## Background
Job shops with three-axis mills want to machine small parts on five sides in one clamping. They need a two-axis tilt-rotary table that bolts to the machine's bed and is driven by its control. We expect to build 60 a year. The maker builds machine-tool accessories, with its own machining, grinding and assembly. Its suppliers cover castings, forgings, weldments, gears, sheet metal, mouldings, rubber, springs, heat treatment, coatings and electronics.

## Goals
- Carry 20 kg, with workpieces up to 150 mm across, under a cutting thrust of 2,000 N square to the faceplate at its centre.
- Tilt at least 100° each way from face-up, and rotate without end.
- Reach 100 rpm in tilt and 200 rpm in rotation, with 332 N m of peak tilt torque.
- Hold either axis against 235 N m in all during a cut, unbalance included, without play.
- Keep the tilted load from dropping if power or air fails.
- Faceplate runout of 0.01 mm at most.

## Constraints
- Space on the bed: 670 mm along the tilt axis, 500 mm across and 460 mm high, swing included, workpiece and mating plugs excluded.
- Mass up to 160 kg, for the shop's crane.
- Beds have either a sub-plate with M12 threads or DIN 650 slots of 18 H8.
- Existing fixtures take six M6 on an 80 mm or a 130 mm circle, and centre on a 27 mm spigot, 3 mm long.
- Flood coolant and chips: IP66.
- The machine supplies 220 V three-phase servo power, 24 V, air at 0.6 MPa and chilled water-glycol, 3 l/min at 0.3 MPa.
- Parts and assembly: at most €16,000.

---

## What the cut and the swing ask

A 150 mm workpiece needs 75 mm of radius. I give it 84.5 mm to the arm, which also clears a 160 mm faceplate. Arm, flange and seal then put the rotary axis C 189 mm ahead of the housing.

- **Overturning.** The main tilt bearing's middle is 13 mm behind the housing's face, so the lever is 202 mm. Thrust gives 2,000 N × 0.202 m = 404 N m. Payload and drum, about 65 kg together, add 129 N m. Total: about 530 N m.
- **Unbalance.** About 45 kg of drum and rotary parts, centred some 90 mm from tilt axis A, gives 45 × 9.81 × 0.09 = 40 N m. This is an estimate.
- **Swing.** The drum is trimmed to 220 mm about A. With A 235 mm above the bed, 15 mm remains.

## One arm, and motors on the axes

| Choice | Taken | Alternative, and why it loses |
|---|---|---|
| Support of C | Arm on one side | Cradle with a far bearing: housing and sockets take 293 mm, the housing's face to C 189 mm, and C to a second arm's seat 149 mm. That is 631 of 670 mm, leaving 39 mm for gap, bearing, walls and foot |
| Drive | Torque motor on each axis | Worm at 60:1: 200 rpm needs 12,000 rpm at the worm, and the teeth need backlash |
| Holding | Springs plus air | Springs alone cannot be released at 0.6 MPa (below); air alone drops the load |
| Housing | Iron casting | Weldment: barrel, bulkhead, foot and flared rear become many joints to stress-relieve before grinding |
| Bearings and clamps | One size for both axes | A smaller rotary bearing might do, but splits purchases and seats. The cost aim decides |

The tilt motor, 196 mm across, gives 105 N m rated and 332 N m peak, and turns at up to 100 rpm. Its 700 W of loss goes into water-glycol: 700 / (0.05 kg/s × 3,600 J/kg K) = 4 K of warming. The rotary motor gives 20 and 80 N m and turns at up to 200 rpm; it is cooled only through the drum.

Each axis runs in a preloaded 110 × 160 × 20 mm crossed-roller bearing, which takes overturning in one row. A floating 60 × 78 mm ball bearing supports the tail. Absolute encoder rings sit directly on the shafts.

## Holding with and without air

Each shaft carries a 0.5 mm spring-steel disc between two lining rings, mean radius 59.25 mm. At a friction of 0.4, each newton gives 2 × 0.4 × 59.25 = 47.4 N mm.

- Fourteen springs press with 14 × 32.6 N/mm × 6.7 mm = 3,060 N: 145 N m, or about 130 N m after seal drag and disc bending. That is three times the unbalance.
- Springs alone for 235 N m would need 4,960 N. The release area of 8,109 mm² gives only 4,865 N at 0.6 MPa. Air behind the piston therefore assists during a cut, up to about 540 N m.

Holding without play means that no joint in the path may slip. At a friction of 0.15 on dry steel or iron:

| Joint | Capacity |
|---|---|
| Disc stack, six M6 | 6 × 13 kN × 0.15 × 24 mm = 280 N m |
| Faceplate, four M5 | 4 × 9.2 kN × 0.15 × 55.6 mm = 307 N m |
| Tilt flange or rotary hub to its shaft, six M8 | 6 × 20 kN × 0.15 × 43 mm = 774 N m |
| Arm to flange, six M8 | 6 × 20 kN × 0.15 × 47.5 mm = 855 N m |
| Clamp to its casting, eight M6 | 8 × 10 kN × 0.15 × 88 mm = 1,056 N m |

The faceplate reaches its figure because its back is relieved and bears only at the hub's rim. Dowels in disc stack and faceplate take overloads. The piston's guide pins have play, so until they bear the fixed plate's lining holds alone: 540 / 2 = 270 N m at 0.6 MPa.

## Ending the tilt, not the rotation

Tilt runs 110° each way. A cam trips an inductive switch about 2° later. The moving arm holds an estimated 52 J, which the motor absorbs in 52 / 332 = 0.16 rad, about 9°, plus its reaction time. An elastomer damper meets a stop block 10° past the range, so a stop from full speed may touch it, and has stroke to 20°. It is rated for 60 J, so it can stop the arm alone.

Rotation needs no stop, since no lead crosses C. Motor cable, encoder cable, earth wire and two air tubes leave the drum by a cored duct and pass through the tilt spindle. A grommet and a comb hold them 270 mm apart: 110° / 0.27 m = 407° per metre, against leads rated for 540. A slip ring is unnecessary.

Two valves, each with a check valve in its supply port, four pressure switches and a junction board sit inside the rear cover. No two sockets have the same number of pins.

## Making sixty a year

| Pieces | Material | Process, and what it asks |
|---|---|---|
| Housing | Cast iron | Sand cast, one core; about 1° of draft, seats ground in line |
| Arm with drum | Ductile iron | Sand cast, one core for the duct; milled from five sides |
| Shafts, tilt flange, seal track, rotary hub, faceplate | 42CrMo4 | Turned and ground; hardened under the seal lips |
| Tilt ring and rotary ring, which hold the main bearings; bearing clamp; brake cylinder, sleeve, piston, plate, hub, spacer | C45 | Turned; all but piston, plate and hub also ground |
| Rear cover, drum cover, pocket plate | Aluminium 6061-T6 | Milled |
| Centre plug; side plate | Aluminium 6061-T6; 5052-H32 | Turned; laser cut |
| Brake disc; springs | Spring steel | Laser cut, slots milled; coiled |
| Dog; stop block | C45; S235 | Milled |
| Cable guide; comb | Acetal; PA12 | Turned; printed |
| Block packed with the table (not in the model yet) | Acetal | Milled from plate |
| Grommet, gaskets | NBR | Cut from sheet |
| Junction board | FR4 | Etched and assembled |

Motors, bearings, encoders, lip seals, linings, valves, switches, dampers and connectors are bought.

## Building from both ends

1. The tilt stator slides into the housing from the front and is screwed from behind.
2. Seal, bearing, flange and shaft are built into the tilt ring aside. A guide mandrel and a foil keep the magnets off the stator.
3. The drum gets its stator, bearing, hub, shaft, clamp and leads.
4. The arm goes on to the flange. Its screws pass from the rear through 14 mm holes in the shaft, outside the encoder ring.
5. The tilt clamp follows. Like the rotary one, it goes in from the rear as a cartridge, with air on so that its disc floats on to the dowels.
6. The tilt motor's and encoder's leads, covers and faceplate follow. The faceplate's face and bore are finally ground on the table's own spindle.

For service, a clamp comes out the same way. The leads have loops, so the rear cover draws off before it is unplugged.

## Where it meets the brief

| Target | Verdict |
|---|---|
| 150 mm workpiece | Met: at least 9.5 mm clear of the arm |
| 20 kg, 2,000 N | To be tested: the rear bolts share about 2.5 kN, but bearing rating and deflection need confirming |
| ±100°, endless rotation | Met: ±110°, endless |
| 100 and 200 rpm | Met by the drives' ratings, with no margin |
| 332 N m peak tilt torque | Met: motor rated for it; weakest screwed joint in its path 774 N m |
| 235 N m holding | Not shown: 270 N m at 0.6 MPa before any play is taken up, but the pressure switch permits a cut from 0.5 MPa, where about 235 N m leaves nothing for a friction below 0.4. Before release, the lining's lowest friction must be established and the switch point raised to suit, or the clamp made stronger |
| No drop | Holding met by estimate: 130 against 40 N m; the sag while the springs close is to be tested |
| 0.01 mm runout | To be tested |
| 670 × 500 × 460 mm | Met: 602 × 440 × 413 mm |
| 160 kg | To be weighed; estimates run from 125 to 142 kg |
| Beds and fixtures | Met: 18 mm key groove, four M12 holes, both M6 circles, 27 mm bore at least 3.7 mm deep |
| IP66 | To be tested; lip seals, gaskets and purge air serve it |
| Supplies | Met by estimate: clamps release fully at about 0.47 MPa |
| €16,000 | Not costed; shared clamps and bearings and two castings serve it. Suppliers' quotes and our own machining and assembly hours must be added up first |

These weak spots stay open, and the buyer has yet to be asked about them:

- If air fails during a cut, holding falls to about 130 N m. A check valve in each clamp valve's supply port therefore traps the air behind the piston until the pressure switch has stopped the feed; how long it holds is to be tested. If it is too short, each clamp needs an air reservoir after its check valve, with a drain valve to empty it before service. Before service, with the air shut off, each clamp valve is switched on and off once, by the control or its manual override. This empties the release side, but a valve piloted from its own supply port may spring back before the air behind the piston is out, so the clamp's black tube is also pulled off before the clamp is opened.
- The mass centre lies only just behind the foot's front edge, so the table hangs from the crane until it is bolted. Whenever it is unbolted, an acetal block of 150 × 100 × 26 mm, packed with the table, also goes under the drum, which then faces up with its cover 26.5 mm above the bed. C lies 161 mm ahead of the foot and the block reaches 75 mm past it, so 20 kg centred on the faceplate cannot tip the table over the block. It must come out before the drum is moved, and is to have a red strap as a reminder. Block and strap have yet to be drawn, and the table must not ship without them.
- The bolt holes suit a sub-plate; a slotted bed needs toe clamps.
- An overload beyond friction can shift the disc stack or faceplate slightly on to its dowels.
- The limit switch may trip barely 1° past the range, which is checked when the drives are tuned.

design.py (build123d, millimetres) builds the pieces and their assembly, and ends with product, the parts list, where each made piece names the folder of its shop programs. Its other words: bodies: what moves as one, the first standing still; joins: how the copies of a body hold; joints: a tree, each at 0 in the pose drawn; holds_by: the pair that keeps a setting, or hand, or load; stops: copies that meet at the end of a range; springs: their two ends; cables: drawn only; order: each copy with the way it comes from, and how far; show: about six seconds of the product at work; stands: false if it is held, hung or bolted down; mounted: what a wall, door or bench holds; yearly: how many are made in a year; spec: the ratings, loads, sizes and flows of such a product; drives: what moves each axis; tools: tool points with their payload; tolerances: datums, sizes and fits that matter, by piece. Part 1 of 3:

FILE: design.py
"""Two-axis tilt-rotary table: a direct-drive tilt axis A carries a one-sided arm with the direct-drive rotary axis C."""
from functools import cache
from math import cos, radians, sin, sqrt, tan

from build123d import *


# ---- Axes. A runs along y from the housing's front face; C lies along x at a tilt of 90 degrees.
CENTRE_HEIGHT = 235
C_OFFSET = 189
TILT_RANGE = (-200, 20)  # 110 degrees each way from face-up

# ---- Housing
CROWN_R, HOUSING_LENGTH = 112, 259
FOOT_HALF, FOOT_FRONT, FOOT_REAR, FOOT_HEIGHT, FOOT_CHAMFER = 159, -28, 169, 36.5, 5
FLARE_START, FLARE_ANGLE, FLARE_CORNER, FLARE_BOTTOM = 159, 20, 30, 11
RECESS_R, SLOPE_ANGLE, SLOPE_R = 50, 30, 50
DRAFT = 1.05  # on the castings' faces that lie along the pull
LEAN = tan(radians(DRAFT))
PAD_INNER, PAD_OUTER, RELIEF_DEPTH, KEY_WIDTH, KEY_DEPTH = 32, 123, 3, 18, 5  # groove for plain tenons 18 h6 x 10, which enter a T-slot DIN 650 of 18 H8
BOLT_X, BOLT_Y, BOLT_HOLE, BOLT_SPOT = 141.5, (-11, 139), 15, 26  # M12 bolts into a sub-plate; on a slotted bed, toe clamps bear on the foot's ledges
KEY_SCREWS_Y, KEY_RIB = (20, 140), (24, 23)  # the rib keeps these holes out of the cellar
WALL, SIDE_WALL, BARREL_R, FLOOR_TOP, CELLAR_TOP = 12, 9, 108, 17, 170
LIFT_HOLES, LIFT_THREAD = [(30, 182), (100, 182)], 18  # M12 in the far flank, in y and z, for the crane's lifting bracket
REAR_COVER = 9
GASKET, GASKET_SQUEEZED = 1, 0.8
COVER_SCREW_INSET = 6

# ---- Arm and drum, measured from where the axes cross
DRUM_R, DRUM_FRONT, DRUM_REAR, DRUM_EDGE = 108, -28, -174, 6
COVER_REAR, SWING_R = -208.5, 220
BLEND = 5
RIB_HALF, RIB_TOP, RIB_RAMP_START, RIB_RAMP_ANGLE, RIB_KNEE, RIB_NOSE = 18.5, 122.5, -74, 23.5, 6, 12
BOX_HALF, BOX_OUT, BOX_FRONT = 40, 120, -159.5
HUMP_OUT = 125  # over the cable duct
PAD_OUT, PAD_LENGTH, PAD_HALF = 111.5, 57, 40
ARM_BACK, ARM_HALF, ARM_REAR, ARM_END_R, ARM_BLEND = 136.5, 59.5, -119, 112.5, 100
ARM_FRONT, ARM_LIP, ARM_CREST, ARM_BEVEL_START, ARM_BEVEL = 63, 81, 70, 28, 17
POCKET_R, POCKET_FLAT, POCKET_BLEND = 94, 84.5, 30
SLOT_HALF, SLOT_FLOOR, SLOT_CORNER, SLOT_START = 31, 102.5, 10, 24
BOSS_R, BOSS_END = 59.5, 149

# ---- Covers on the arm
SIDE_PLATE, SIDE_PLATE_THICK, SIDE_SCREWS = (56, 80), 2, (18, 30)
SIDE_X = DRUM_FRONT - PAD_LENGTH / 2
SIDE_POCKET, SIDE_POCKET_FLOOR, NIPPLE_AT = (47, 42), 96, (-43, 11)  # 10 mm round the nipple for the grease gun
POCKET_PLATE, POCKET_PLATE_THICK, POCKET_PLATE_EDGE = (46, 69), 7, (29, 98)
POCKET_SCREWS = [(x, y) for x in (8.5, -16.5) for y in (28.5, -28.5)]
SCOOP_D, SCOOP_TIP, SCOOP_LENGTH, SCOOP_Y = 8, 3, 10, 20
WINDOW, WINDOW_DEPTH = (22, 38), 16
DUCT_IN, DUCT_OUT, DUCT_HALF, DUCT_CORNER, DUCT_MOUTH = 101, 119, 24, 6.5, -108
LID_ROOM_R, LID_ROOM_X, LID_DEEP_HALF, LID_WALL, LID_SEAT_X = 95.5, -192, 66, 5, -187
LID_SCREWS = (102, 8, 22.5)  # radius, count, first angle
WAY_R, GROMMET_R, GROMMET_THICK, GROMMET_SLIT, WAY_END = 20, 22, 4, 0.6, 107

# ---- Both joints. z runs along the joint's axis, rearward from the front face of housing or drum.
LOCATE, FIT, PLAY = 0.005, 0.02, 0.1  # radial play of the faceplate's pilot, of a ground spigot, and of a turned or milled one
SHRINK, ENCODER_SHRINK = 0.04, 0.025  # radial interference of the rotors and the rotary stator, and of encoder rings
DOWEL_PRESS, GUIDE_SLIP = {6: 5.98, 8: 7.97}, 8.1  # each m6 dowel is pressed into one part and fits an H7 hole in the other; the piston's pins have play
DOWEL_SLIP = {6: 6.04, 8: 8.04}  # in place of H7, where the brake's stack, the stop block and the arm slide on to their dowels
BULKHEAD_PRESS = 7.98  # lighter, as grey iron would crack
BULKHEAD_PIN, BULKHEAD_PIN_HEAD = 35, (7.9, 8)  # its diamond head, size and length, is pressed in relieved along the radius: the bore centres the stator, the pin only clocks it
# The spigots that hold the main bearings are ground to the measured rings, to nip them by 0.02; drawn nominal
MAIN_IN, MAIN_OUT, MAIN_FRONT, MAIN_REAR = 55, 80, 3, 23  # crossed roller bearing RB11020
MAIN_MIDDLE = (MAIN_FRONT + MAIN_REAR) / 2  # its outer ring's grease groove
SEAL_IN, SEAL_OUT, SEAL_WIDTH, LIP_R = 60, 70, 7.5, 61  # DIN 3760 120 x 140 x 7.5
HUB_END, SHAFT_BORE = 18, 18
HUB_SCREWS = (43, 6, 30)
ENCODER_IN, ENCODER_OUT, ENCODER_WIDTH, ENCODER_GAP = 32.5, 40, 10, 2
HEAD_SCREWS = [(50, 15), (50, -15)]  # the head is set to the tail bearing's bore with a gauge
LEAD_SIDE, LEAD_SOCKET = 10, 95  # the sockets of motor and read head face outward at this radius, to each side of the notch's middle
TAIL_IN, TAIL_OUT, TAIL_WIDTH, TAIL_AT = 30, 39, 10, 15  # ball bearing 61812

# ---- Tilt joint
TILT_RING_R, TILT_RING_THICK, TILT_RING_END, TILT_SEAL_AT = 111, 20, 25, -16
TILT_RING_SCREWS = (103.5, 12, 0)
TRACK_R, TRACK_FRONT, LABYRINTH = 96.5, -41.5, 0.5
FLANGE_R, FLANGE_FACE, FLANGE_BACK = 94.5, -44, -32
FLANGE_HOLES = (81, 10, 0)
ARM_SEAT = BOSS_END - C_OFFSET
ARM_SCREWS, ARM_SCREW_SEAT, ACCESS_D = (47.5, 6, 0), 42, 14  # their heads pass outside the encoder ring
LIGHTENING_D = 17.5  # behind the flange's screws
ARM_DOWELS, SHAFT_DOWEL = (29, (90, 255)), (29, (0,))  # radius and angles; arm, flange and shaft go together one way only
BEARING_CLAMP_R, BEARING_CLAMP_THICK, BEARING_CLAMP_SCREWS = 96, 6, (88.5, 8, 0)
TILT_STATOR = (73, 98, 38, 158)  # inner and outer radius, front, rear
TILT_ROTOR = (60, 72.5, 46, 150)
TILT_CLAMP_AT, BULKHEAD_REAR, BULKHEAD_BORE = 178, 184, 80
STATOR_SCREWS, STATOR_THREAD = (88, (45, 90, 135, 225, 270, 315)), 14  # through the bulkhead into the jacket's end ring
# The stator's jacket takes the motor's 700 W at 105 N m away in 3 l/min of inhibited water and glycol, which warms by 4 K
JACKET_GROOVES, JACKET_WIDTH, JACKET_DEPTH, JACKET_SEALS = (62, 86, 110, 134), 16, 3, (44, 148)
COOLANT_ANGLE, GREASE_ANGLE, PORT_THREAD, GREASE_HOLE = 90, 105, 9, 3  # ports M10 x 1 and the main bearing's nipple, on the far side
EARTH_R, EARTH_ANGLES, EARTH_SPOT = 101.5, (32, 20), 16  # on the bulkhead
RING_GROOVE, TRACK_GROOVE = (TILT_STATOR[1], -1, 4), (MAIN_IN, 1, -29)  # O-rings: sealing radius, the way into the metal, front wall
GREASE_GROOVE = (TILT_STATOR[1], -1, MAIN_MIDDLE - 2)  # leads the grease round the ring's spigot to its hole
BOSS_GROOVE = (53.5, 57.5, 2.4)  # face O-ring: inner and outer radius, depth

# ---- Rotary joint
ROTARY_RING_R, ROTARY_RING_THICK, ROTARY_SEAL_AT, UNDERCUT_R, UNDERCUT_WIDTH = 93.5, 8.5, -6, 95.5, 16
ROTARY_RING_SCREWS = (86.5, 10, 0)
FACEPLATE_R, FACEPLATE_FACE, FACEPLATE_BORE, PLUG_DEPTH = 80, -44.5, 13.5, 4
FACEPLATE_SCREWS, FIXTURE_HOLES = (22, 4, 0), ((40, 6, 30), (65, 6, 30))
HUB_FACE, FACEPLATE_DOWELS = -24.5, (50, 2, 0)  # diamond pins: the pilot centres, they drive
DRIVE_PIN_HEAD, DRIVE_PIN_POSITION = (7.98, 10), 0.02  # their heads are f7; each pair of holes is reamed in one set-up, within that zone
# The faceplate's back is relieved and bears only at the hub's rim, where four screws at 9.5 N m hold the clamp's rated torque without play.
FACEPLATE_LAND, FACEPLATE_RELIEF = 55, 0.3  # the land's inner radius, and the relief's depth
PLUG_COLLAR_R, PLUG_COLLAR = 16, 3
ROTARY_STATOR = (61, 80, 32, 92)
ROTARY_ROTOR = (50, 60.5, 39, 85)
STATOR_KEY = (88, 2 * DUCT_HALF - 2, 5)  # radius, width and height of the key that clocks the stator in the duct's mouth
ROTARY_CLAMP_AT = 110
PLUG_TAIL, PLUG_GROOVE, DRUM_GROOVE, DRUM_CORD = 9, (FACEPLATE_BORE, -1, -19), (80.4, 82.4, 1.15), 1.5
HUB_SINK, SEALING_WASHER = (14, 10), 1
ARM_EARTH_AT, ARM_EARTH_SPOT = (90, 0), 24  # on the floor of the duct's mouth

# It is built upright on the bench and goes in as one cartridge, with air on so that the disc floats on to the shaft's dowels.
# Its springs pinch the disc between two linings with 3060 N; less the seals' drag and the disc's bending they hold 130 N m, three times the arm's unbalance.
# Air behind the piston raises that past the rated 235 N m, to 540 at 0.6 MPa. Air before it has it fully open at 0.47 MPa, the seals' drag included.
CLAMP_R, CYLINDER_FLOOR, CYLINDER_TOP, SLEEVE_TOP, CLAMP_BACK = 95, 10, 30, 26, 40
PISTON_IN, PISTON_MID, PISTON_OUT, PISTON_STEP = 46, 65, 82.5, 19
SLEEVE_SEAT = 44  # the cylinder's inner wall is a sleeve, so that both sealing walls can be ground; it is pressed in with sealant
# Pressing closes the sleeve's bore: it is relieved before the tail bearing, and the seat is ground oversize, so that the bearing slides in and floats.
SLEEVE_RELIEF, TAIL_SEAT, TAIL_SEAT_AT = TAIL_OUT + 0.5, TAIL_OUT + 0.015, TAIL_AT - 1
LINING_IN, LINING_OUT, LINING, PLATE_FACE = 55, 63.5, 1, 32  # the linings are ground to height on their carriers after bonding, within 0.02
DISC_R, DISC_THICK, DISC_GAP, STROKE = 64, 0.5, 0.2, 0.4  # the spacer is ground to the measured step from the clamp's seat to the shaft's end
GAUGE_HOLES, GAUGE_D = (51, 3, 60), 5  # a depth gauge reads the disc's gap through them
DISC_AT = PLATE_FACE - LINING - DISC_GAP - DISC_THICK
PISTON_TOP = DISC_AT - STROKE - LINING
SHAFT_END = TAIL_AT + TAIL_WIDTH + 0.1
LAND_IN, LAND_OUT, PISTON_BACK = 53, 60, CYLINDER_FLOOR + 1  # the piston rests on a land that its spring pockets break, so that air gets behind it
PLATE_NOSE, PLATE_BORE, BRAKE_HUB_NOSE, BRAKE_HUB_TOP = 20.5, 32, 21, 41
CORD, GROOVE_DEPTH, GROOVE_WIDTH, PISTON_GROOVE, PLATE_GROOVE = 3, 2.4, 4, 13, 23
SPRINGS, GUIDE_PINS, GUIDE_PIN_AT, GUIDE_DEPTH = (56.5, 14, 0), (56.5, 2, 90), 3, 14
SPRING_OUTER, SPRING_WIRE, SPRING_COILS, SPRING_FITTED, SPRING_FREE = 12, 2, 5, 19, 26.3  # 238 N each
SPRING_SEAT, SPRING_POCKET, SPRING_LEAD_IN = CYLINDER_FLOOR - 3, 12.5, 1.5
CLAMP_SCREWS, CARTRIDGE_SCREWS, CARTRIDGE_THREAD = (88, 8, 22.5), (88.5, 4, 45), 17
SEAT_DOWEL, SEAT_DOWEL_PROUD, PLATE_DOWEL = (88, (180,)), 8, (88.5, (180,))  # clock the cylinder with its read head on the casting, and the plate on the cylinder
# Six screws, tightened to 16 N m, pinch spacer, disc, hub and dog on dry faces, and hold the rated torque without play.
# Three dowels clock the stack and take any overload into the shaft; one stands out of step, so that all fit one way only.
BRAKE_SCREWS, BRAKE_DOWELS, BRAKE_DOWEL_AT = (24, 6, 0), (24, (30, 150, 275)), SHAFT_END - 10
DISC_SLOT = 7  # the disc goes on to the dowels blind, and has radial slots of this length for them
RELEASE_PORT, ASSIST_PORT, CROSS_HOLE_AT = (74, -5), (88, 4), 11.5
AIR_HOLE, PORT_SEAL_SEAT = 2.5, (7.2, 1.15)  # the assist air passes from the plate into the cylinder through a face O-ring
GUIDE_IN, GUIDE_OUT, GUIDE_COLLAR = 13, 15, 2
ELBOW_LINE, ELBOW_SPOUT, HEAD_HEIGHT = 16, 13, 11

# ---- On the tilt clamp's back
# Past each end of the range the dog's cam trips a switch at 2 degrees, and at 10 a buffer meets the stop block; its stroke lasts to 20.
# With 20 kg at 600 degrees a second the arm carries 52 J. The drive stops it 11 degrees after the switch; a buffer alone takes it too, with 6 kN.
SWITCH_PAST, BUFFER_PAST, BUFFER_TURN = 2, 10, 10
DOG_THICK, DOG_HUB, DOG_CAM, DOG_ANGLE, DOG_CORNER = 10, 32, 40, 270, 6.5
BLADE_ROOT, BLADE_TIP, BLADE_THICK, BLADE_HEIGHT = 31, 90, 16, 34
DOG_END, GUIDE_END = DOG_ANGLE + TILT_RANGE[0], BRAKE_HUB_TOP + DOG_THICK
SWITCH_ANGLES, SWITCH_R, SWITCH_SIZE, SWITCH_SCREWS = (15.5, -15.5), DOG_CAM + 1, (12, 20, 8), [(48, 6), (48, -6)]
SWITCH_LEAD = 2.5  # the cam comes from the side, so a switch answers this many degrees before the cam's end reaches its middle
CAM_HALF = DOG_END - SWITCH_PAST - SWITCH_LEAD - SWITCH_ANGLES[0]
BUFFER_END, BUFFER_BELLY, BUFFER_LENGTH, BUFFER_FLOOR, BUFFER_AT, BUFFER_LINE = 26, 34, 30, 3, 74, 20
STOP_IN, STOP_OUT, STOP_HEIGHT, STOP_WEB, STOP_WEB_THICK, STOP_GAP = 56, 96, 34, 66, 12, 32  # elbows and leads lie in the gap between its two lugs
STOP_SCREWS, STOP_THREAD, STOP_DOWELS = (74, (20.5, -20.5)), 12, (88.5, (15, -15))
COMB_AT, COMB_THICK, COMB_R, COMB_NECK, COMB_SCREWS = CLAMP_BACK + STOP_WEB_THICK, 4, 15, 18, [(61, 5), (61, -5)]
GRIP, EARTH_WIRE = 0.3, 3.4  # by which comb and grommet pinch each lead; the outside of a 2.5 mm2 wire
HARNESS = {"power": (7, (4, 6), 21.5), "encoder": (5, (5, -6), 18.5), "release": (4, (-6, 5), 12.5), "assist": (4, (-6, -5), 12.5), "earth": (EARTH_WIRE, (-1, 0), 16.5)}  # size, place in the grommet, bend behind the comb

# ---- Plugs on the motors' and encoders' leads: size, locking thread, angle of the key
LEAD_PLUGS = {"tilt motor": (18, 16, 0), "rotary motor": (15, 12, 0), "encoder": (10, 8, 0), "rotary encoder": (10, 8, 90)}
LEAD_NOSE, LEAD_PLUG_LENGTH, LEAD_KNEE, LEAD_TAIL = 5, 32, 10, 16

# ---- On the rear cover, in x and z
SOCKET_Z = 50
SOCKET_X = {"breather": -134, "signal": -100, "rotary power": -55, "rotary encoder": -18, "tilt encoder": 18, "tilt power": 55, "air": 100}
# No plug fits another's socket: pins and key angle outside, and the plug that it takes inside.
SOCKETS = {"tilt power": (6, 0, "tilt motor"), "rotary power": (8, 80, "rotary motor"), "tilt encoder": (9, 0, "encoder"), "rotary encoder": (12, 20, "rotary encoder"), "signal": (16, 120, None)}
SOCKET_TAIL = 16
BOARD, BOARD_THICK, BOARD_AT, BOARD_HOLES, STANDOFF = (84, 76), 1.6, (-88, 110), (38, 34), 8
BOARD_ROWS = ("rotary valve", "tilt valve", "rotary released", "tilt released", "rotary clamped", "tilt clamped")
BOARD_PLUGS = {"signal": (-12, -29), **{name: (26.5 if "valve" in name else 24, 9 * k - 16) for k, name in enumerate(BOARD_ROWS)}, "limit 1": (-24, 19), "limit 2": (-24, 29)}
VALVES_AT, VALVE_HEIGHT, VALVE_SCREWS, PRESSURE_HEIGHT, CHECK_HEIGHT = [(92, 120), (92, 90)], 25, [(24, 7.5), (1, -7.5)], 22, 24
VALVE_PORTS = {"supply": 30, "assist": 18, "release": 6, "released": -8, "clamped": -26, "coil": -45}
COVER_EARTHS, EARTH_THREAD = [(20, 71, 90), (-26, 122, 0)], 6.2  # place, and the lug's angle
# Each earth lug has a screw of its own, and a serrated washer on bare metal: spot-faced on the castings, and masked from paint and anodising.
SPOT_DEPTH, EARTH_WASHER = 1.5, 0.5

# ---- Clearance hole and counterbore for each screw size
CLEAR = {3: 3.4, 4: 4.5, 5: 5.5, 6: 6.6, 8: 9}
SINK = {5: (10, 5.5), 6: (11, 6.5), 8: (14, 9)}
ROTARY_RING_SINK, POCKET_PLATE_SINK, LID_SINK = (11.5, 5.5), (9.5, 5), (9.5, LID_SEAT_X - COVER_REAR)
PITCH = {3: 0.5, 4: 0.7, 5: 0.8, 6: 1, 8: 1.25, 10: 1, 12: 1.75}
TAP_DRILL = {3: 2.5, 4: 3.3, 5: 4.2, 6: 5, 8: 6.8, 10: 9, 12: 10.2}

# ---- Turned sections as (radius, z) or (radius, z, chamfer)
TILT_RING = [(LIP_R, -TILT_RING_THICK, 0.5), (TILT_RING_R, -TILT_RING_THICK, 1.5), (TILT_RING_R, 0, 0.5), (TILT_STATOR[1] - FIT, 0), (TILT_STATOR[1] - FIT, TILT_RING_END, 1),
             (MAIN_OUT, TILT_RING_END, 1), (MAIN_OUT, MAIN_FRONT), (SEAL_OUT, MAIN_FRONT, 1), (SEAL_OUT, TILT_SEAL_AT), (LIP_R, TILT_SEAL_AT, 0.5)]
BEARING_CLAMP = [(SEAL_OUT + 2, MAIN_REAR, 0.5), (MAIN_OUT - PLAY, MAIN_REAR, 0.5), (MAIN_OUT - PLAY, TILT_RING_END), (BEARING_CLAMP_R, TILT_RING_END, 0.5),
                 (BEARING_CLAMP_R, TILT_RING_END + BEARING_CLAMP_THICK, 0.5), (SEAL_OUT + 2, TILT_RING_END + BEARING_CLAMP_THICK, 0.5)]
SEAL_TRACK = [(MAIN_IN + FIT, FLANGE_BACK, 1), (FLANGE_R + PLAY, FLANGE_BACK), (FLANGE_R + PLAY, TRACK_FRONT, 0.5), (TRACK_R, TRACK_FRONT, 0.5), (TRACK_R, -TILT_RING_THICK - LABYRINTH, 0.5),
              (SEAL_IN, -TILT_RING_THICK - LABYRINTH), (SEAL_IN, MAIN_FRONT, 1), (MAIN_IN + FIT, MAIN_FRONT, 0.5)]
TILT_FLANGE = [(SHAFT_BORE, ARM_SEAT, 1), (BOSS_R, ARM_SEAT), (BOSS_R, FLANGE_FACE, 0.5), (FLANGE_R, FLANGE_FACE, 0.5), (FLANGE_R, FLANGE_BACK, 0.8), (MAIN_IN, FLANGE_BACK), (MAIN_IN, HUB_END, 1), (SHAFT_BORE, HUB_END, 0.5)]
ROTARY_RING = [(LIP_R, -ROTARY_RING_THICK, 0.5), (ROTARY_RING_R, -ROTARY_RING_THICK, 0.8), (ROTARY_RING_R, 0, 0.5), (MAIN_OUT - FIT, 0), (MAIN_OUT - FIT, MAIN_FRONT, 0.5),
               (SEAL_OUT, MAIN_FRONT, 1), (SEAL_OUT, ROTARY_SEAL_AT), (LIP_R, ROTARY_SEAL_AT, 0.5)]
ROTARY_HUB = [(FACEPLATE_BORE, HUB_FACE + PLUG_COLLAR, 0.5), (PLUG_COLLAR_R + 0.2, HUB_FACE + PLUG_COLLAR), (PLUG_COLLAR_R + 0.2, HUB_FACE, 0.5), (SEAL_IN, HUB_FACE, 1), (SEAL_IN, MAIN_FRONT, 1),
              (MAIN_IN, MAIN_FRONT), (MAIN_IN, HUB_END, 1), (FACEPLATE_BORE, HUB_END, 0.5)]
FACEPLATE = [(FACEPLATE_BORE, FACEPLATE_FACE, 0.3), (FACEPLATE_R, FACEPLATE_FACE, 0.5), (FACEPLATE_R, -ROTARY_RING_THICK - LABYRINTH, 0.5), (SEAL_IN + LOCATE, -ROTARY_RING_THICK - LABYRINTH, 1),
             (SEAL_IN + LOCATE, HUB_FACE), (FACEPLATE_LAND, HUB_FACE), (FACEPLATE_LAND, HUB_FACE - FACEPLATE_RELIEF), (FACEPLATE_BORE, HUB_FACE - FACEPLATE_RELIEF, 1)]
CENTRE_PLUG = [(0, FACEPLATE_FACE + PLUG_DEPTH), (FACEPLATE_BORE - PLAY, FACEPLATE_FACE + PLUG_DEPTH, 0.5), (FACEPLATE_BORE - PLAY, HUB_FACE), (PLUG_COLLAR_R, HUB_FACE, 0.3), (PLUG_COLLAR_R, HUB_FACE + PLUG_COLLAR, 0.3),
               (FACEPLATE_BORE - PLAY, HUB_FACE + PLUG_COLLAR), (FACEPLATE_BORE - PLAY, HUB_FACE + PLUG_COLLAR + PLUG_TAIL, 0.8), (0, HUB_FACE + PLUG_COLLAR + PLUG_TAIL)]


def shaft_tail(start, clamp):
    """Behind the rotor: the encoder's shoulder and seat, the tail bearing's seat and the spacer's face."""
    ring = clamp - ENCODER_GAP - ENCODER_WIDTH
    return [(ENCODER_IN + 1.5, start), (ENCODER_IN + 1.5, ring, 0.3), (ENCODER_IN + ENCODER_SHRINK, ring), (ENCODER_IN + ENCODER_SHRINK, clamp, 0.3), (ENCODER_IN - 1, clamp),
            (ENCODER_IN - 1, clamp + TAIL_AT, 0.3), (TAIL_IN, clamp + TAIL_AT), (TAIL_IN, clamp + SHAFT_END, 0.8), (SHAFT_BORE, clamp + SHAFT_END, 0.5)]


SHAFT_NOSE = [(SHAFT_BORE, HUB_END, 0.5), (MAIN_IN - FIT, HUB_END, 1), (MAIN_IN - FIT, MAIN_REAR), (SEAL_IN, MAIN_REAR, 0.5)]
TILT_SHAFT = SHAFT_NOSE + [(SEAL_IN, TILT_ROTOR[2] - 8), (TILT_ROTOR[0] + 3, TILT_ROTOR[2] - 8, 0.5), (TILT_ROTOR[0] + 3, TILT_ROTOR[2], 0.5), (TILT_ROTOR[0] + SHRINK, TILT_ROTOR[2]),
                           (TILT_ROTOR[0] + SHRINK, TILT_ROTOR[3], 1)] + shaft_tail(TILT_ROTOR[3], TILT_CLAMP_AT)
ROTARY_SHAFT = SHAFT_NOSE + [(SEAL_IN, ROTARY_ROTOR[2], 0.5), (ROTARY_ROTOR[0] + SHRINK, ROTARY_ROTOR[2]), (ROTARY_ROTOR[0] + SHRINK, ROTARY_ROTOR[3], 1)] + shaft_tail(ROTARY_ROTOR[3], ROTARY_CLAMP_AT)
CYLINDER = [(SLEEVE_SEAT, 0, 0.5), (CLAMP_R - 2 * FIT, 0, 1), (CLAMP_R - 2 * FIT, CYLINDER_TOP, 0.5), (PISTON_OUT, CYLINDER_TOP, 1), (PISTON_OUT, CYLINDER_FLOOR), (SLEEVE_SEAT, CYLINDER_FLOOR, 0.5)]
SLEEVE = [(SLEEVE_RELIEF, 0.5, 0.5), (SLEEVE_SEAT + FIT, 0.5, 0.8), (SLEEVE_SEAT + FIT, CYLINDER_FLOOR), (PISTON_IN, CYLINDER_FLOOR, 0.3), (PISTON_IN, SLEEVE_TOP, 1), (TAIL_SEAT, SLEEVE_TOP, 0.5),
          (TAIL_SEAT, TAIL_SEAT_AT), (SLEEVE_RELIEF, TAIL_SEAT_AT - 0.5)]
PISTON = [(PISTON_IN + PLAY, PISTON_BACK, 0.8), (LAND_IN, PISTON_BACK), (LAND_IN, CYLINDER_FLOOR, 0.3), (LAND_OUT, CYLINDER_FLOOR, 0.3), (LAND_OUT, PISTON_BACK),
          (PISTON_OUT - PLAY, PISTON_BACK, 1), (PISTON_OUT - PLAY, PISTON_STEP, 0.5), (PISTON_MID - PLAY, PISTON_STEP),
          (PISTON_MID - PLAY, PISTON_TOP, 1), (PISTON_IN + PLAY, PISTON_TOP, 0.5)]
CLAMP_PLATE = [(PLATE_BORE, PLATE_FACE, 0.5), (PISTON_MID, PLATE_FACE), (PISTON_MID, PLATE_NOSE, 1), (PISTON_OUT - PLAY, PLATE_NOSE, 1),
               (PISTON_OUT - PLAY, CYLINDER_TOP), (CLAMP_R - 0.5, CYLINDER_TOP, 0.5), (CLAMP_R - 0.5, CLAMP_BACK, 0.5), (PLATE_BORE, CLAMP_BACK, 0.5)]
PISTON_GROOVES = [(PISTON_OUT, -1, PISTON_GROOVE), (PISTON_IN, 1, PISTON_GROOVE)]  # sealing radius, the way into the metal, front wall
PLATE_GROOVES = [(PISTON_OUT, -1, PLATE_GROOVE), (PISTON_MID, 1, PLATE_GROOVE)]
BRAKE_HUB = [(GUIDE_OUT, BRAKE_HUB_NOSE, 0.5), (SHAFT_BORE - PLAY, BRAKE_HUB_NOSE, 0.5), (SHAFT_BORE - PLAY, DISC_AT + DISC_THICK), (TAIL_IN + 1, DISC_AT + DISC_THICK, 0.3), (TAIL_IN + 1, BRAKE_HUB_TOP, 0.5),
             (SHAFT_BORE + PLAY, BRAKE_HUB_TOP, 0.3), (SHAFT_BORE + PLAY, BRAKE_HUB_TOP - GUIDE_COLLAR), (GUIDE_OUT, BRAKE_HUB_TOP - GUIDE_COLLAR, 0.5)]
SPACER = [(SHAFT_BORE + PLAY, SHAFT_END, 0.3), (ENCODER_IN, SHAFT_END, 0.3), (ENCODER_IN, DISC_AT, 0.3), (SHAFT_BORE + PLAY, DISC_AT, 0.3)]
CABLE_GUIDE = [(GUIDE_IN, BRAKE_HUB_NOSE, 1), (GUIDE_OUT - PLAY, BRAKE_HUB_NOSE, 0.3), (GUIDE_OUT - PLAY, BRAKE_HUB_TOP - GUIDE_COLLAR), (SHAFT_BORE, BRAKE_HUB_TOP - GUIDE_COLLAR, 0.3), (SHAFT_BORE, BRAKE_HUB_TOP - PLAY, 0.3),
               (GUIDE_OUT - PLAY, BRAKE_HUB_TOP - PLAY), (GUIDE_OUT - PLAY, GUIDE_END, 0.3), (GUIDE_IN, GUIDE_END, 1.2)]  # its collar is caught between hub and dog

# ---- Frames
ARM = Location((0, -C_OFFSET, CENTRE_HEIGHT))
TILT = Plane((0, 0, CENTRE_HEIGHT), x_dir=(0, 0, -1), z_dir=(0, 1, 0)).location  # x points at the cable notch
ROTARY_IN_ARM = Plane((DRUM_FRONT, 0, 0), x_dir=(0, 1, 0), z_dir=(-1, 0, 0))  # x points at the cable duct
TILT_IN_ARM = Plane((0, C_OFFSET, 0), x_dir=(0, 0, -1), z_dir=(0, 1, 0))
ROTARY = ARM * ROTARY_IN_ARM.location
TILT_CLAMP, ROTARY_CLAMP = TILT * Pos(0, 0, TILT_CLAMP_AT), ROTARY * Pos(0, 0, ROTARY_CLAMP_AT)
COVER = Plane.XZ.offset(-HOUSING_LENGTH - GASKET_SQUEEZED - REAR_COVER).location  # on the rear cover's outer face, z inward
COVER_INSIDE = COVER * Pos(0, 0, REAR_COVER)
FAR_FLANK = Plane.YZ.offset(-CROWN_R)
SIDE_SEAT = Plane((SIDE_X, -PAD_OUT, 0), x_dir=(1, 0, 0), z_dir=(0, -1, 0))
ALONG_BEVEL = Vector(cos(radians(ARM_BEVEL)), sin(radians(ARM_BEVEL)), 0)
POCKET_SEAT = Plane(Vector(*POCKET_PLATE_EDGE) - ALONG_BEVEL * POCKET_PLATE[0] / 2, x_dir=ALONG_BEVEL, z_dir=(ALONG_BEVEL.Y, -ALONG_BEVEL.X, 0)).offset(-POCKET_PLATE_THICK - GASKET_SQUEEZED)


# ---------------------------------------------------------------- sketches
def polar(r, angle):
    return r * cos(radians(angle)), r * sin(radians(angle))


def bolt_circle(r, count, start=0):
    return [polar(r, start + 360 * k / count) for k in range(count)]


def spaced(r, angles):
    return [polar(r, angle) for angle in angles]


def radial(r, angle, z):
    """A plane on a joint's cylinder that looks outward; its x points forward."""
    return Plane((*polar(r, angle), z), x_dir=(0, 0, -1), z_dir=(*polar(1, angle), 0))


def corners(x, y):
    return [(x, y), (-x, y), (-x, -y), (x, -y)]


def nearest(sketch, points):
    return [sketch.vertices().sort_by_distance((*p[:2], 0))[0] for p in points]


def outline(points):
    """A polygon; a third number rounds that corner."""
    with BuildSketch() as sketch:
        with BuildLine():
            Polyline([p[:2] for p in points], close=True)
        make_face()
        for p in points:
            if len(p) > 2:
                fillet(nearest(sketch, [p]), p[2])
    return sketch.sketch


def across_y(y):
    """A sketch plane square to y, with x to the right and z up; it extrudes toward -y."""
    return Plane.XZ.offset(-y)


def across_x(x):
    """A sketch plane square to x, with y to the right and z up; it extrudes toward +x."""
    return Plane.YZ.offset(x)


def flare_outline(inset=0):
    """The housing's rear section: the crown, two slanted flanks and a flat bottom."""
    r, half, bottom, corner = CROWN_R - inset, FOOT_HALF - inset, FLARE_BOTTOM + inset, max(FLARE_CORNER - inset, 5)
    x, z = polar(r, FLARE_ANGLE)
    knee = CENTRE_HEIGHT + z - (half - x) / tan(radians(FLARE_ANGLE))
    with BuildSketch() as sketch:
        with BuildLine():
            FilletPolyline((x, CENTRE_HEIGHT + z), (half, knee), (half, bottom), (-half, bottom), (-half, knee), (-x, CENTRE_HEIGHT + z), radius=corner)
            ThreePointArc((-x, CENTRE_HEIGHT + z), (0, CENTRE_HEIGHT + r), (x, CENTRE_HEIGHT + z))
        make_face()
    return sketch.sketch


def slope_outline():
    """The buttress between the housing's front face and the foot's edge, in y and z."""
    knee = FOOT_HEIGHT - FOOT_FRONT / tan(radians(SLOPE_ANGLE))
    return outline([(FOOT_FRONT, FOOT_HEIGHT), (WALL, FOOT_HEIGHT), (WALL, CENTRE_HEIGHT), (0, CENTRE_HEIGHT), (0, knee, SLOPE_R)])


def foot_outline():
    c = FOOT_CHAMFER
    return [(-FOOT_HALF, FOOT_REAR), (-FOOT_HALF, FOOT_FRONT + c), (c - FOOT_HALF, FOOT_FRONT), (FOOT_HALF - c, FOOT_FRONT), (FOOT_HALF, FOOT_FRONT + c), (FOOT_HALF, FOOT_REAR)]


def drum_outline(rib=True, box=True):
    """The drum's section in y and z, with the duct's hump, the rib and the box."""
    with BuildSketch() as sketch:
        Circle(DRUM_R)
        RectangleRounded(HUMP_OUT, 2 * BOX_HALF, BLEND, align=(Align.MIN, Align.CENTER))
        y = sqrt(DRUM_R**2 - BOX_HALF**2)
        roots = [(y, BOX_HALF), (y, -BOX_HALF)]
        if box:
            RectangleRounded(BOX_OUT, 2 * BOX_HALF, BLEND, align=(Align.MAX, Align.CENTER))
            roots += [(-y, BOX_HALF), (-y, -BOX_HALF)]
        if rib:
            RectangleRounded(2 * RIB_HALF, RIB_TOP, BLEND, align=(Align.CENTER, Align.MIN))
            roots += [(side * RIB_HALF, sqrt(DRUM_R**2 - RIB_HALF**2)) for side in (1, -1)]
        fillet(nearest(sketch, roots), BLEND)
    return sketch.sketch


def root_blend(half, turn):
    """The blends at the foot of a flat-sided pad on the drum, joined under it; turn is the pad's direction."""
    centre = Vector(sqrt((DRUM_R + BLEND) ** 2 - (half + BLEND) ** 2), half + BLEND)
    foot = centre * (DRUM_R / (DRUM_R + BLEND))
    with BuildSketch() as sketch:
        with BuildLine():
            Polyline((foot.X, foot.Y), (foot.X - 10, foot.Y - 4), (foot.X - 10, 4 - foot.Y), (foot.X, -foot.Y))
            RadiusArc((foot.X, -foot.Y), (centre.X, -half), BLEND)
            Line((centre.X, -half), (centre.X, half))
            RadiusArc((centre.X, half), (foot.X, foot.Y), BLEND)
        make_face()
    return sketch.sketch.rotate(Axis.Z, turn)


def ramp_outline():
    """What the rib's ramp takes off the drum's upper front edge, in x and z."""
    rise = tan(radians(RIB_RAMP_ANGLE))
    nose = RIB_TOP - (DRUM_FRONT - RIB_RAMP_START) * rise
    return outline([(RIB_RAMP_START - 10, RIB_TOP + 10 * rise), (DRUM_FRONT, nose, RIB_NOSE), (DRUM_FRONT, nose - 20), (DRUM_FRONT + 5, nose - 20), (DRUM_FRONT + 5, RIB_TOP + 10 * rise)])


def beam_outline():
    """The arm's section in y and z: its flanks sweep out from the back into the drum."""
    centre = (sqrt((DRUM_R + ARM_BLEND) ** 2 - (ARM_HALF + ARM_BLEND) ** 2), ARM_HALF + ARM_BLEND)
    z = centre[1] - sqrt(ARM_BLEND**2 - (centre[0] - ARM_CREST) ** 2)
    with BuildSketch() as sketch:
        with BuildLine():
            for side in (1, -1):
                Polyline((ARM_FRONT - 2, 0), (ARM_FRONT - 2, side * ARM_LIP), (ARM_CREST, side * z))
                RadiusArc((ARM_CREST, side * z), (centre[0], side * ARM_HALF), -side * ARM_BLEND)
                Polyline((centre[0], side * ARM_HALF), (ARM_BACK, side * ARM_HALF), (ARM_BACK, 0))
        make_face()
    return sketch.sketch


def pocket_outline():
    """The arm's pocket round the faceplate, in y and z."""
    with BuildSketch() as sketch:
        Circle(POCKET_R)
        Rectangle(2 * POCKET_FLAT, 2 * DRUM_R, mode=Mode.INTERSECT)
        z = sqrt(POCKET_R**2 - POCKET_FLAT**2)
        fillet(nearest(sketch, [(POCKET_FLAT, z), (POCKET_FLAT, -z)]), POCKET_BLEND)
    return sketch.sketch


def slot_outline():
    """The slot in the pocket's floor, which leads to the pocket plate."""
    with BuildSketch() as sketch:
        RectangleRounded(SLOT_FLOOR, 2 * SLOT_HALF, SLOT_CORNER, align=(Align.MIN, Align.CENTER))
    return sketch.sketch


def drafted(points, height):
    """An outline in x and y, drawn both ways from the arm's parting."""
    return Part() + [Solid.extrude_taper(outline(points).face(), (0, 0, side * height), DRAFT) for side in (1, -1)]


def drafted_block(x0, x1, y0, y1, height, corner=()):
    return drafted([(x0, y0), (x1, y0, *corner), (x1, y1), (x0, y1)], height)


def beam_plan(back):
    """The arm in x and y at the parting: heel, lips and bevel."""
    lips, run = ARM_FRONT - (ARM_LIP - BLEND) * LEAN, 100
    return [(ARM_REAR, lips), (ARM_BEVEL_START, lips), (ARM_BEVEL_START + run, lips + run * tan(radians(ARM_BEVEL))), (ARM_BEVEL_START + run, back), (ARM_REAR, back)]


# ---------------------------------------------------------------- outer bodies
def recesses():
    """What is open beside the column, above the foot and before the flare."""
    top, front = CENTRE_HEIGHT + CROWN_R, 2 * FOOT_FRONT
    opening = outline([(front, FOOT_HEIGHT), (FLARE_START, FOOT_HEIGHT, RECESS_R), (FLARE_START, top), (front, top)])
    return [Solid.extrude_taper((across_x(side * CROWN_R) * opening).face(), (side * CROWN_R, 0, 0), -DRAFT) for side in (1, -1)]


@cache
def housing_body():
    with BuildPart() as body:
        with BuildSketch(across_y(FLARE_START)):
            with Locations((0, CENTRE_HEIGHT)):
                Circle(CROWN_R)
                Rectangle(2 * CROWN_R, CENTRE_HEIGHT - FOOT_HEIGHT, align=(Align.CENTER, Align.MAX))
        extrude(amount=FLARE_START)
        extrude(across_y(HOUSING_LENGTH) * flare_outline(), HOUSING_LENGTH - FLARE_START, dir=(0, -1, 0))
        extrude(outline(foot_outline()), FOOT_HEIGHT, dir=(0, 0, 1))
        extrude(across_x(0) * slope_outline(), CROWN_R, both=True)
        with Locations((0, FOOT_REAR, FOOT_HEIGHT)):
            Box(2 * FOOT_HALF, FOOT_REAR, RECESS_R, align=(Align.CENTER, Align.MAX, Align.MIN))
        add(recesses(), mode=Mode.SUBTRACT)
    return body.part


@cache
def drum_body():
    flat = BOX_HALF - BLEND
    with BuildPart() as rib:
        end = DRUM_FRONT - DRUM_EDGE - 1
        toe = RIB_TOP - (end - RIB_RAMP_START) * tan(radians(RIB_RAMP_ANGLE))
        extrude(across_y(0) * outline([(DRUM_REAR, DRUM_R - 20), (end, DRUM_R - 20), (end, toe), (RIB_RAMP_START, RIB_TOP, RIB_KNEE), (DRUM_REAR, RIB_TOP)]), RIB_HALF, both=True)
        crest = [e for e in rib.edges() if abs(e.center().Y) > RIB_HALF - 1 and min(v.Z for v in e.vertices()) > DRUM_R - 15]
        fillet(crest, BLEND)
    with BuildPart() as rib_foot:
        extrude(across_x(DRUM_REAR) * root_blend(RIB_HALF, 90), DRUM_FRONT - DRUM_REAR - DRUM_EDGE, dir=(1, 0, 0))
        extrude(across_y(0) * ramp_outline(), DRUM_R, both=True, mode=Mode.SUBTRACT)
    with BuildPart() as pad:
        extrude(across_x(DRUM_FRONT) * root_blend(PAD_HALF, 180), PAD_LENGTH, dir=(-1, 0, 0))
        with BuildSketch(across_y(-80)):
            with Locations((DRUM_FRONT - PAD_LENGTH / 2, 0)):
                RectangleRounded(PAD_LENGTH, 2 * (PAD_HALF + BLEND), 2 * BLEND)
        extrude(amount=40, mode=Mode.INTERSECT)
        with BuildSketch(across_y(-95)):
            with Locations((DRUM_FRONT - PAD_LENGTH / 2, 0)):
                RectangleRounded(PAD_LENGTH, 2 * PAD_HALF, BLEND)
        extrude(amount=PAD_OUT - 95)
        add(drafted_block(DRUM_FRONT - PAD_LENGTH - flat * LEAN, SIDE_X, -PAD_OUT - 2, -95, flat))
        split(bisect_by=across_y(-PAD_OUT), keep=Keep.BOTTOM)
    with BuildPart() as body:
        revolve(Plane.XZ * outline([(DRUM_REAR, 0), (DRUM_FRONT, 0), (DRUM_FRONT, -DRUM_R, DRUM_EDGE), (DRUM_REAR, -DRUM_R)]), Axis.X)
        with BuildSketch(across_x(DRUM_REAR)):
            RectangleRounded(BOX_OUT, 2 * BOX_HALF, BLEND, align=(Align.MAX, Align.CENTER))
        extrude(amount=BOX_FRONT - DRUM_REAR)
        fillet([e for e in body.edges() if abs(e.center().X - BOX_FRONT) < 0.01 and min(v.Y for v in e.vertices()) < -DRUM_R], BLEND)
        root = [e for e in body.edges() if DRUM_REAR + 1 < e.center().X < BOX_FRONT + 1 and all(abs(sqrt((e @ t).Y ** 2 + (e @ t).Z ** 2) - DRUM_R) < 0.01 for t in (0, 0.5, 1))]
        fillet([e for e in root if e.center().Y < -90], BLEND - 0.2)
        extrude(across_y(0) * ramp_outline(), DRUM_R, both=True, mode=Mode.SUBTRACT)
        with BuildSketch(across_x(DRUM_REAR)):
            RectangleRounded(HUMP_OUT, 2 * BOX_HALF, BLEND, align=(Align.MIN, Align.CENTER))
            add(root_blend(BOX_HALF, 0))
        extrude(amount=ARM_REAR - DRUM_REAR + 5)
        add(drafted_block(DRUM_REAR - 2, ARM_REAR + 5, DRUM_R, HUMP_OUT + flat * LEAN, flat))
        split(bisect_by=across_x(DRUM_REAR))
        add([rib.part, rib_foot.part, pad.part])
    return body.part


def beam_end():
    """The arm ends in an arc about the tilt axis."""
    with BuildPart() as bound:
        with BuildSketch(across_y(BOSS_END)):
            with BuildLine():
                ThreePointArc((0, ARM_END_R), (ARM_END_R, 0), (0, -ARM_END_R))
                Polyline((0, -ARM_END_R), (DRUM_REAR, -ARM_END_R), (DRUM_REAR, ARM_END_R), (0, ARM_END_R))
            make_face()
        extrude(amount=BOSS_END)
    return bound.part


@cache
def beam_body():
    with BuildPart() as body:
        extrude(across_x(ARM_REAR) * beam_outline(), ARM_END_R - ARM_REAR + 5, dir=(1, 0, 0))
        add(beam_end(), mode=Mode.INTERSECT)
        add(drafted(beam_plan(BOSS_END), ARM_LIP + 10), mode=Mode.INTERSECT)
        extrude(across_x(DRUM_FRONT) * pocket_outline(), ARM_END_R - DRUM_FRONT, dir=(1, 0, 0), mode=Mode.SUBTRACT)
        extrude(across_x(SLOT_START) * slot_outline(), ARM_END_R, dir=(1, 0, 0), mode=Mode.SUBTRACT)
    return body.part


# ---------------------------------------------------------------- features
BASE = (Align.CENTER, Align.CENTER, Align.MIN)
HANG = (Align.CENTER, Align.CENTER, Align.MAX)


def chamfered(profile):
    """A turned section's corners, with its chamfers worked in."""
    points = []
    for before, p, after in zip(profile[-1:] + profile[:-1], profile, profile[1:] + profile[:1]):
        here = Vector(*p[:2])
        points += [here + (Vector(*q[:2]) - here).normalized() * p[2] for q in (before, after)] if len(p) > 2 else [here]
    return [(p.X, p.Y) for p in points]

def section(profile):
    return Plane.XZ * outline(chamfered(profile))


def ring(inner, outer, front, rear, edge=0):
    """The section of a plain ring, its four edges chamfered."""
    return section([(r, z, edge) if edge else (r, z) for r, z in ((inner, front), (outer, front), (outer, rear), (inner, rear))])


def groove(r, way, front):
    """The section of an O-ring groove."""
    return ring(*sorted((r - way, r + way * GROOVE_DEPTH)), front, front + GROOVE_WIDTH)


def holes(points, d, start, end, frame=Plane.XY):
    """Cutters for a pattern of plain holes along the frame's z."""
    way = 1 if end > start else -1
    return [Solid.make_cylinder(d / 2, abs(end - start), Plane(frame.from_local_coords((*p, start)), z_dir=frame.z_dir * way)) for p in points]


def tapped(points, d, start, length, frame=Plane.XY):
    """Cutters for blind tapped holes: the thread, and the tap drill two pitches deeper."""
    pitch = PITCH[d]
    return holes(points, d, start, start + length, frame) + holes(points, TAP_DRILL[d], start, start + length + (2 * pitch if length > 0 else -2 * pitch), frame)


def sunk(points, d, start, end, sink=None, frame=Plane.XY):
    """Cutters for counterbored clearance holes."""
    size, depth = sink or SINK[d]
    return holes(points, CLEAR[d], start, end, frame) + holes(points, size, start, start + (depth if end > start else -depth), frame)


def cover_screws():
    """The rear cover's screws: five round the crown, five down each flank and four along the bottom."""
    r, half, bottom = CROWN_R - COVER_SCREW_INSET, FOOT_HALF - COVER_SCREW_INSET, FLARE_BOTTOM + COVER_SCREW_INSET
    x, z = polar(r, FLARE_ANGLE)
    corner = polar(FLARE_CORNER - COVER_SCREW_INSET, -45)
    side = [(x + (CENTRE_HEIGHT + z - h) * tan(radians(FLARE_ANGLE)), h) for h in (232, 178)] + [(half, 119), (half, 68), (FOOT_HALF - FLARE_CORNER + corner[0], FLARE_BOTTOM + FLARE_CORNER + corner[1]), (87, bottom), (29, bottom)]
    crown = [(x, CENTRE_HEIGHT + z) for x, z in (polar(r, angle) for angle in range(30, 180, 30))]
    return side[::-1] + crown + [(-x, z) for x, z in side]


def switch_screws():
    return [tuple(Vector(*p).rotate(Axis.Z, angle))[:2] for angle in SWITCH_ANGLES for p in SWITCH_SCREWS]


def buffer_seats():
    """On the two flanks of the dog's blade."""
    return [Plane(Vector(*polar(BUFFER_AT, DOG_ANGLE), BUFFER_LINE) + way * BLADE_THICK / 2, z_dir=way) for way in (Vector(*polar(1, DOG_ANGLE + side)) for side in (90, -90))]


def coolant_ports():
    """On the housing's far side, over the jacket's first and last groove."""
    return [Plane(TILT * radial(CROWN_R, COOLANT_ANGLE, z).location) for z in (JACKET_GROOVES[0], JACKET_GROOVES[-1])]


def grease_port():
    return Plane(TILT * radial(CROWN_R, GREASE_ANGLE, MAIN_MIDDLE).location)


def grease_hole():
    """On the floor of the tilt ring's grease groove."""
    return radial(TILT_STATOR[1] - GROOVE_DEPTH, GREASE_ANGLE, MAIN_MIDDLE)


def motor_socket(stator, plug):
    return Plane((LEAD_SOCKET, -LEAD_SIDE, stator[3] + LEAD_PLUGS[plug][0] / 2 + 1), x_dir=(0, 0, -1), z_dir=(1, 0, 0))


def head_socket():
    return Plane((LEAD_SOCKET, LEAD_SIDE, -HEAD_HEIGHT / 2), x_dir=(0, 0, -1), z_dir=(1, 0, 0))


def plug_key(plug):
    _, size, angle = LEAD_PLUGS[plug]
    return [polar(size / 2 - 2, angle)]


def plug_seat(plug, frame):
    """The cutter for a plug's socket: its locking thread, with the key left standing. The contacts are left out"""
    return holes([(0, 0)], LEAD_PLUGS[plug][1], 0, -LEAD_NOSE - 1, frame)[0] - holes(plug_key(plug), 1.5, -2, -LEAD_NOSE - 1, frame)


def cover_studs():
    """M3 threads inside the rear cover: the board's standoffs and the valves."""
    return {"board": [(BOARD_AT[0] + x, BOARD_AT[1] + y) for x, y in corners(*BOARD_HOLES)], "valves": [(a + x, b + y) for a, b in VALVES_AT for x, y in VALVE_SCREWS]}


def lid_room(half=None):
    """The room inside the drum cover, in y and z; half limits it to the deep middle band."""
    with BuildSketch() as sketch:
        Circle(LID_ROOM_R)
        with Locations(((DUCT_OUT - BOX_OUT + LID_WALL) / 2, 0)):
            RectangleRounded(DUCT_OUT + BOX_OUT - LID_WALL, 2 * DUCT_HALF, DUCT_CORNER)
        if half:
            Rectangle(2 * HUMP_OUT, 2 * half, mode=Mode.INTERSECT)
            fillet(nearest(sketch, corners(sqrt(LID_ROOM_R**2 - half**2), half)), DUCT_CORNER)
    return sketch.sketch


@cache
def housing_room():
    """What the core leaves hollow round the motor's barrel: the cellar, the rear compartment and the cable notch"""
    with BuildPart() as room:
        with BuildSketch(across_y(WALL)):
            with Locations((0, (FLOOR_TOP + CELLAR_TOP) / 2)):
                Rectangle(2 * (CROWN_R - SIDE_WALL), CELLAR_TOP - FLOOR_TOP)
            with Locations((0, CENTRE_HEIGHT)):
                Circle(BARREL_R, mode=Mode.SUBTRACT)
            fillet(vertices(), 4)
        extrude(amount=WALL - FLARE_START - SIDE_WALL - 1)
        extrude(across_y(FLARE_START + SIDE_WALL) * flare_outline(WALL), HOUSING_LENGTH - FLARE_START - SIDE_WALL, dir=(0, 1, 0))
        add(holes([(0, CENTRE_HEIGHT)], 2 * BARREL_R, -FLARE_START, -BULKHEAD_REAR, Plane.XZ), mode=Mode.SUBTRACT)
        Box(KEY_RIB[0], 2 * FLARE_START, KEY_RIB[1], align=BASE, mode=Mode.SUBTRACT)
        with BuildSketch(across_y(TILT_STATOR[3])):
            with Locations((0, CENTRE_HEIGHT - CLAMP_R)):
                RectangleRounded(2 * DUCT_HALF, 60, DUCT_CORNER)
        extrude(amount=TILT_STATOR[3] - BULKHEAD_REAR)
    return room.part


@cache
def arm_duct():
    """The cored cable duct along the drum, with its mouth beside the clamp"""
    with BuildPart() as duct:
        for inner, end in ((DUCT_IN, 0), (MAIN_OUT - 15, DUCT_MOUTH)):
            with BuildSketch(across_x(DRUM_REAR)):
                with Locations(((inner + DUCT_OUT) / 2, 0)):
                    RectangleRounded(DUCT_OUT - inner, 2 * DUCT_HALF, DUCT_CORNER)
            extrude(amount=end - DRUM_REAR)
    return duct.part


# ---------------------------------------------------------------- castings and covers
def make_housing():
    tilt = Plane(TILT)
    with BuildPart() as housing:
        add(housing_body())
        add(housing_room(), mode=Mode.SUBTRACT)
        bore = [(0, 0), (TILT_STATOR[1] + 1, 0), (TILT_STATOR[1], 1), (TILT_STATOR[1], TILT_STATOR[3]), (BULKHEAD_BORE, TILT_STATOR[3]), (BULKHEAD_BORE, TILT_CLAMP_AT),
                (CLAMP_R, TILT_CLAMP_AT), (CLAMP_R, BULKHEAD_REAR), (0, BULKHEAD_REAR)]
        revolve(TILT * section(bore), Axis(tilt.origin, tilt.z_dir), mode=Mode.SUBTRACT)
        with Locations(*[(side * (PAD_INNER + PAD_OUTER) / 2, 0, 0) for side in (1, -1)]):
            Box(PAD_OUTER - PAD_INNER, 2 * FOOT_REAR, RELIEF_DEPTH, align=BASE, mode=Mode.SUBTRACT)
        Box(KEY_WIDTH, 2 * FOOT_REAR, KEY_DEPTH, align=BASE, mode=Mode.SUBTRACT)
        add(holes([(side * BOLT_X, y) for side in (1, -1) for y in BOLT_Y], BOLT_HOLE, 0, FOOT_HEIGHT), mode=Mode.SUBTRACT)
        add(holes([(side * BOLT_X, BOLT_Y[1]) for side in (1, -1)], BOLT_SPOT, FOOT_HEIGHT, FOOT_HEIGHT + RECESS_R), mode=Mode.SUBTRACT)
        add(tapped([(0, y) for y in KEY_SCREWS_Y], 6, KEY_DEPTH, 8), mode=Mode.SUBTRACT)
        add(tapped(bolt_circle(*TILT_RING_SCREWS), 5, 0, 13, tilt), mode=Mode.SUBTRACT)
        add(tapped(bolt_circle(*CLAMP_SCREWS), 6, TILT_CLAMP_AT, -14, tilt), mode=Mode.SUBTRACT)
        add(tapped(cover_screws(), 6, -HOUSING_LENGTH, 13, Plane.XZ), mode=Mode.SUBTRACT)
        add(sunk(spaced(*STATOR_SCREWS), 6, TILT_CLAMP_AT, TILT_STATOR[3], frame=tilt), mode=Mode.SUBTRACT)
        add(holes(spaced(*SEAT_DOWEL), BULKHEAD_PRESS, TILT_CLAMP_AT, TILT_STATOR[3], tilt), mode=Mode.SUBTRACT)
        earths = spaced(EARTH_R, EARTH_ANGLES)
        add(holes(earths, EARTH_SPOT, BULKHEAD_REAR, BULKHEAD_REAR - SPOT_DEPTH, tilt) + tapped(earths, 4, BULKHEAD_REAR - SPOT_DEPTH, -8, tilt), mode=Mode.SUBTRACT)
        for port, d in [(port, 10) for port in coolant_ports()] + [(grease_port(), 6)]:
            add(holes([(0, 0)], d, 0, -PORT_THREAD, port) + holes([(0, 0)], TAP_DRILL[d], 0, TILT_STATOR[1] - CROWN_R - 1, port), mode=Mode.SUBTRACT)
        add(tapped(LIFT_HOLES, 12, 0, LIFT_THREAD, FAR_FLANK), mode=Mode.SUBTRACT)
    return housing.part


def make_arm():
    rotary, tilt = ROTARY_IN_ARM, TILT_IN_ARM
    with BuildPart() as arm:
        add([drum_body(), beam_body()])
        revolve(tilt.location * section([(0, ARM_SEAT), (BOSS_R - PLAY, ARM_SEAT, 1), (BOSS_R - PLAY, ARM_BACK - C_OFFSET), (0, ARM_BACK - C_OFFSET)]), Axis.Y)
        rear = DRUM_FRONT - DRUM_REAR
        bore = [(0, -UNDERCUT_WIDTH), (UNDERCUT_R, -UNDERCUT_WIDTH), (UNDERCUT_R, 0), (MAIN_OUT, 0, 0.4), (MAIN_OUT, MAIN_REAR), (SEAL_OUT + 2, MAIN_REAR), (SEAL_OUT + 2, ROTARY_STATOR[2]),
                (ROTARY_STATOR[1], ROTARY_STATOR[2]), (ROTARY_STATOR[1], ROTARY_CLAMP_AT, 1), (CLAMP_R, ROTARY_CLAMP_AT), (CLAMP_R, rear - 1), (CLAMP_R + 1, rear), (0, rear)]
        revolve(rotary.location * section(bore), Axis.X, mode=Mode.SUBTRACT)
        add(arm_duct(), mode=Mode.SUBTRACT)
        add(holes([(0, 0)], 2 * WAY_R, ARM_SEAT, WAY_END - C_OFFSET, tilt) + holes([(0, 0)], 2 * GROMMET_R, ARM_SEAT, ARM_SEAT - GROMMET_THICK, tilt), mode=Mode.SUBTRACT)
        with BuildSketch(POCKET_SEAT):
            RectangleRounded(POCKET_PLATE[0] + 1, POCKET_PLATE[1] + 1, BLEND + 0.5)
        extrude(amount=40, mode=Mode.SUBTRACT)
        with BuildSketch(POCKET_SEAT):
            RectangleRounded(*WINDOW, DUCT_CORNER)
        extrude(amount=-WINDOW_DEPTH, mode=Mode.SUBTRACT)
        with BuildSketch(SIDE_SEAT):
            RectangleRounded(*SIDE_POCKET, DUCT_CORNER)
        extrude(amount=SIDE_POCKET_FLOOR - PAD_OUT, mode=Mode.SUBTRACT)
        add(tapped(POCKET_SCREWS, 5, 0, -12, POCKET_SEAT), mode=Mode.SUBTRACT)
        add(tapped(corners(*SIDE_SCREWS), 8, 0, -12, SIDE_SEAT), mode=Mode.SUBTRACT)
        add(holes([NIPPLE_AT], 6, SIDE_POCKET_FLOOR, SIDE_POCKET_FLOOR - 8, Plane.XZ) + holes([NIPPLE_AT], TAP_DRILL[6], SIDE_POCKET_FLOOR, MAIN_OUT - 4, Plane.XZ), mode=Mode.SUBTRACT)
        add(tapped(bolt_circle(*ROTARY_RING_SCREWS), 6, 0, 15, rotary), mode=Mode.SUBTRACT)
        add(tapped(bolt_circle(*CLAMP_SCREWS), 6, ROTARY_CLAMP_AT, -14, rotary), mode=Mode.SUBTRACT)
        add(tapped(bolt_circle(*LID_SCREWS), 5, rear, -14, rotary), mode=Mode.SUBTRACT)
        add(holes(spaced(*SEAT_DOWEL), DOWEL_PRESS[8], ROTARY_CLAMP_AT, ROTARY_CLAMP_AT + SEAT_DOWEL_PROUD - 20, rotary), mode=Mode.SUBTRACT)
        add(tapped(bolt_circle(*ARM_SCREWS), 8, ARM_SEAT, -21, tilt), mode=Mode.SUBTRACT)
        add(holes(spaced(*ARM_DOWELS), DOWEL_SLIP[8], ARM_SEAT, ARM_SEAT - 12, tilt), mode=Mode.SUBTRACT)
        floor = DRUM_FRONT - DUCT_MOUTH
        add(holes([ARM_EARTH_AT], ARM_EARTH_SPOT, floor, floor - SPOT_DEPTH, rotary) + tapped([ARM_EARTH_AT], 4, floor - SPOT_DEPTH, -8, rotary), mode=Mode.SUBTRACT)
    return arm.part
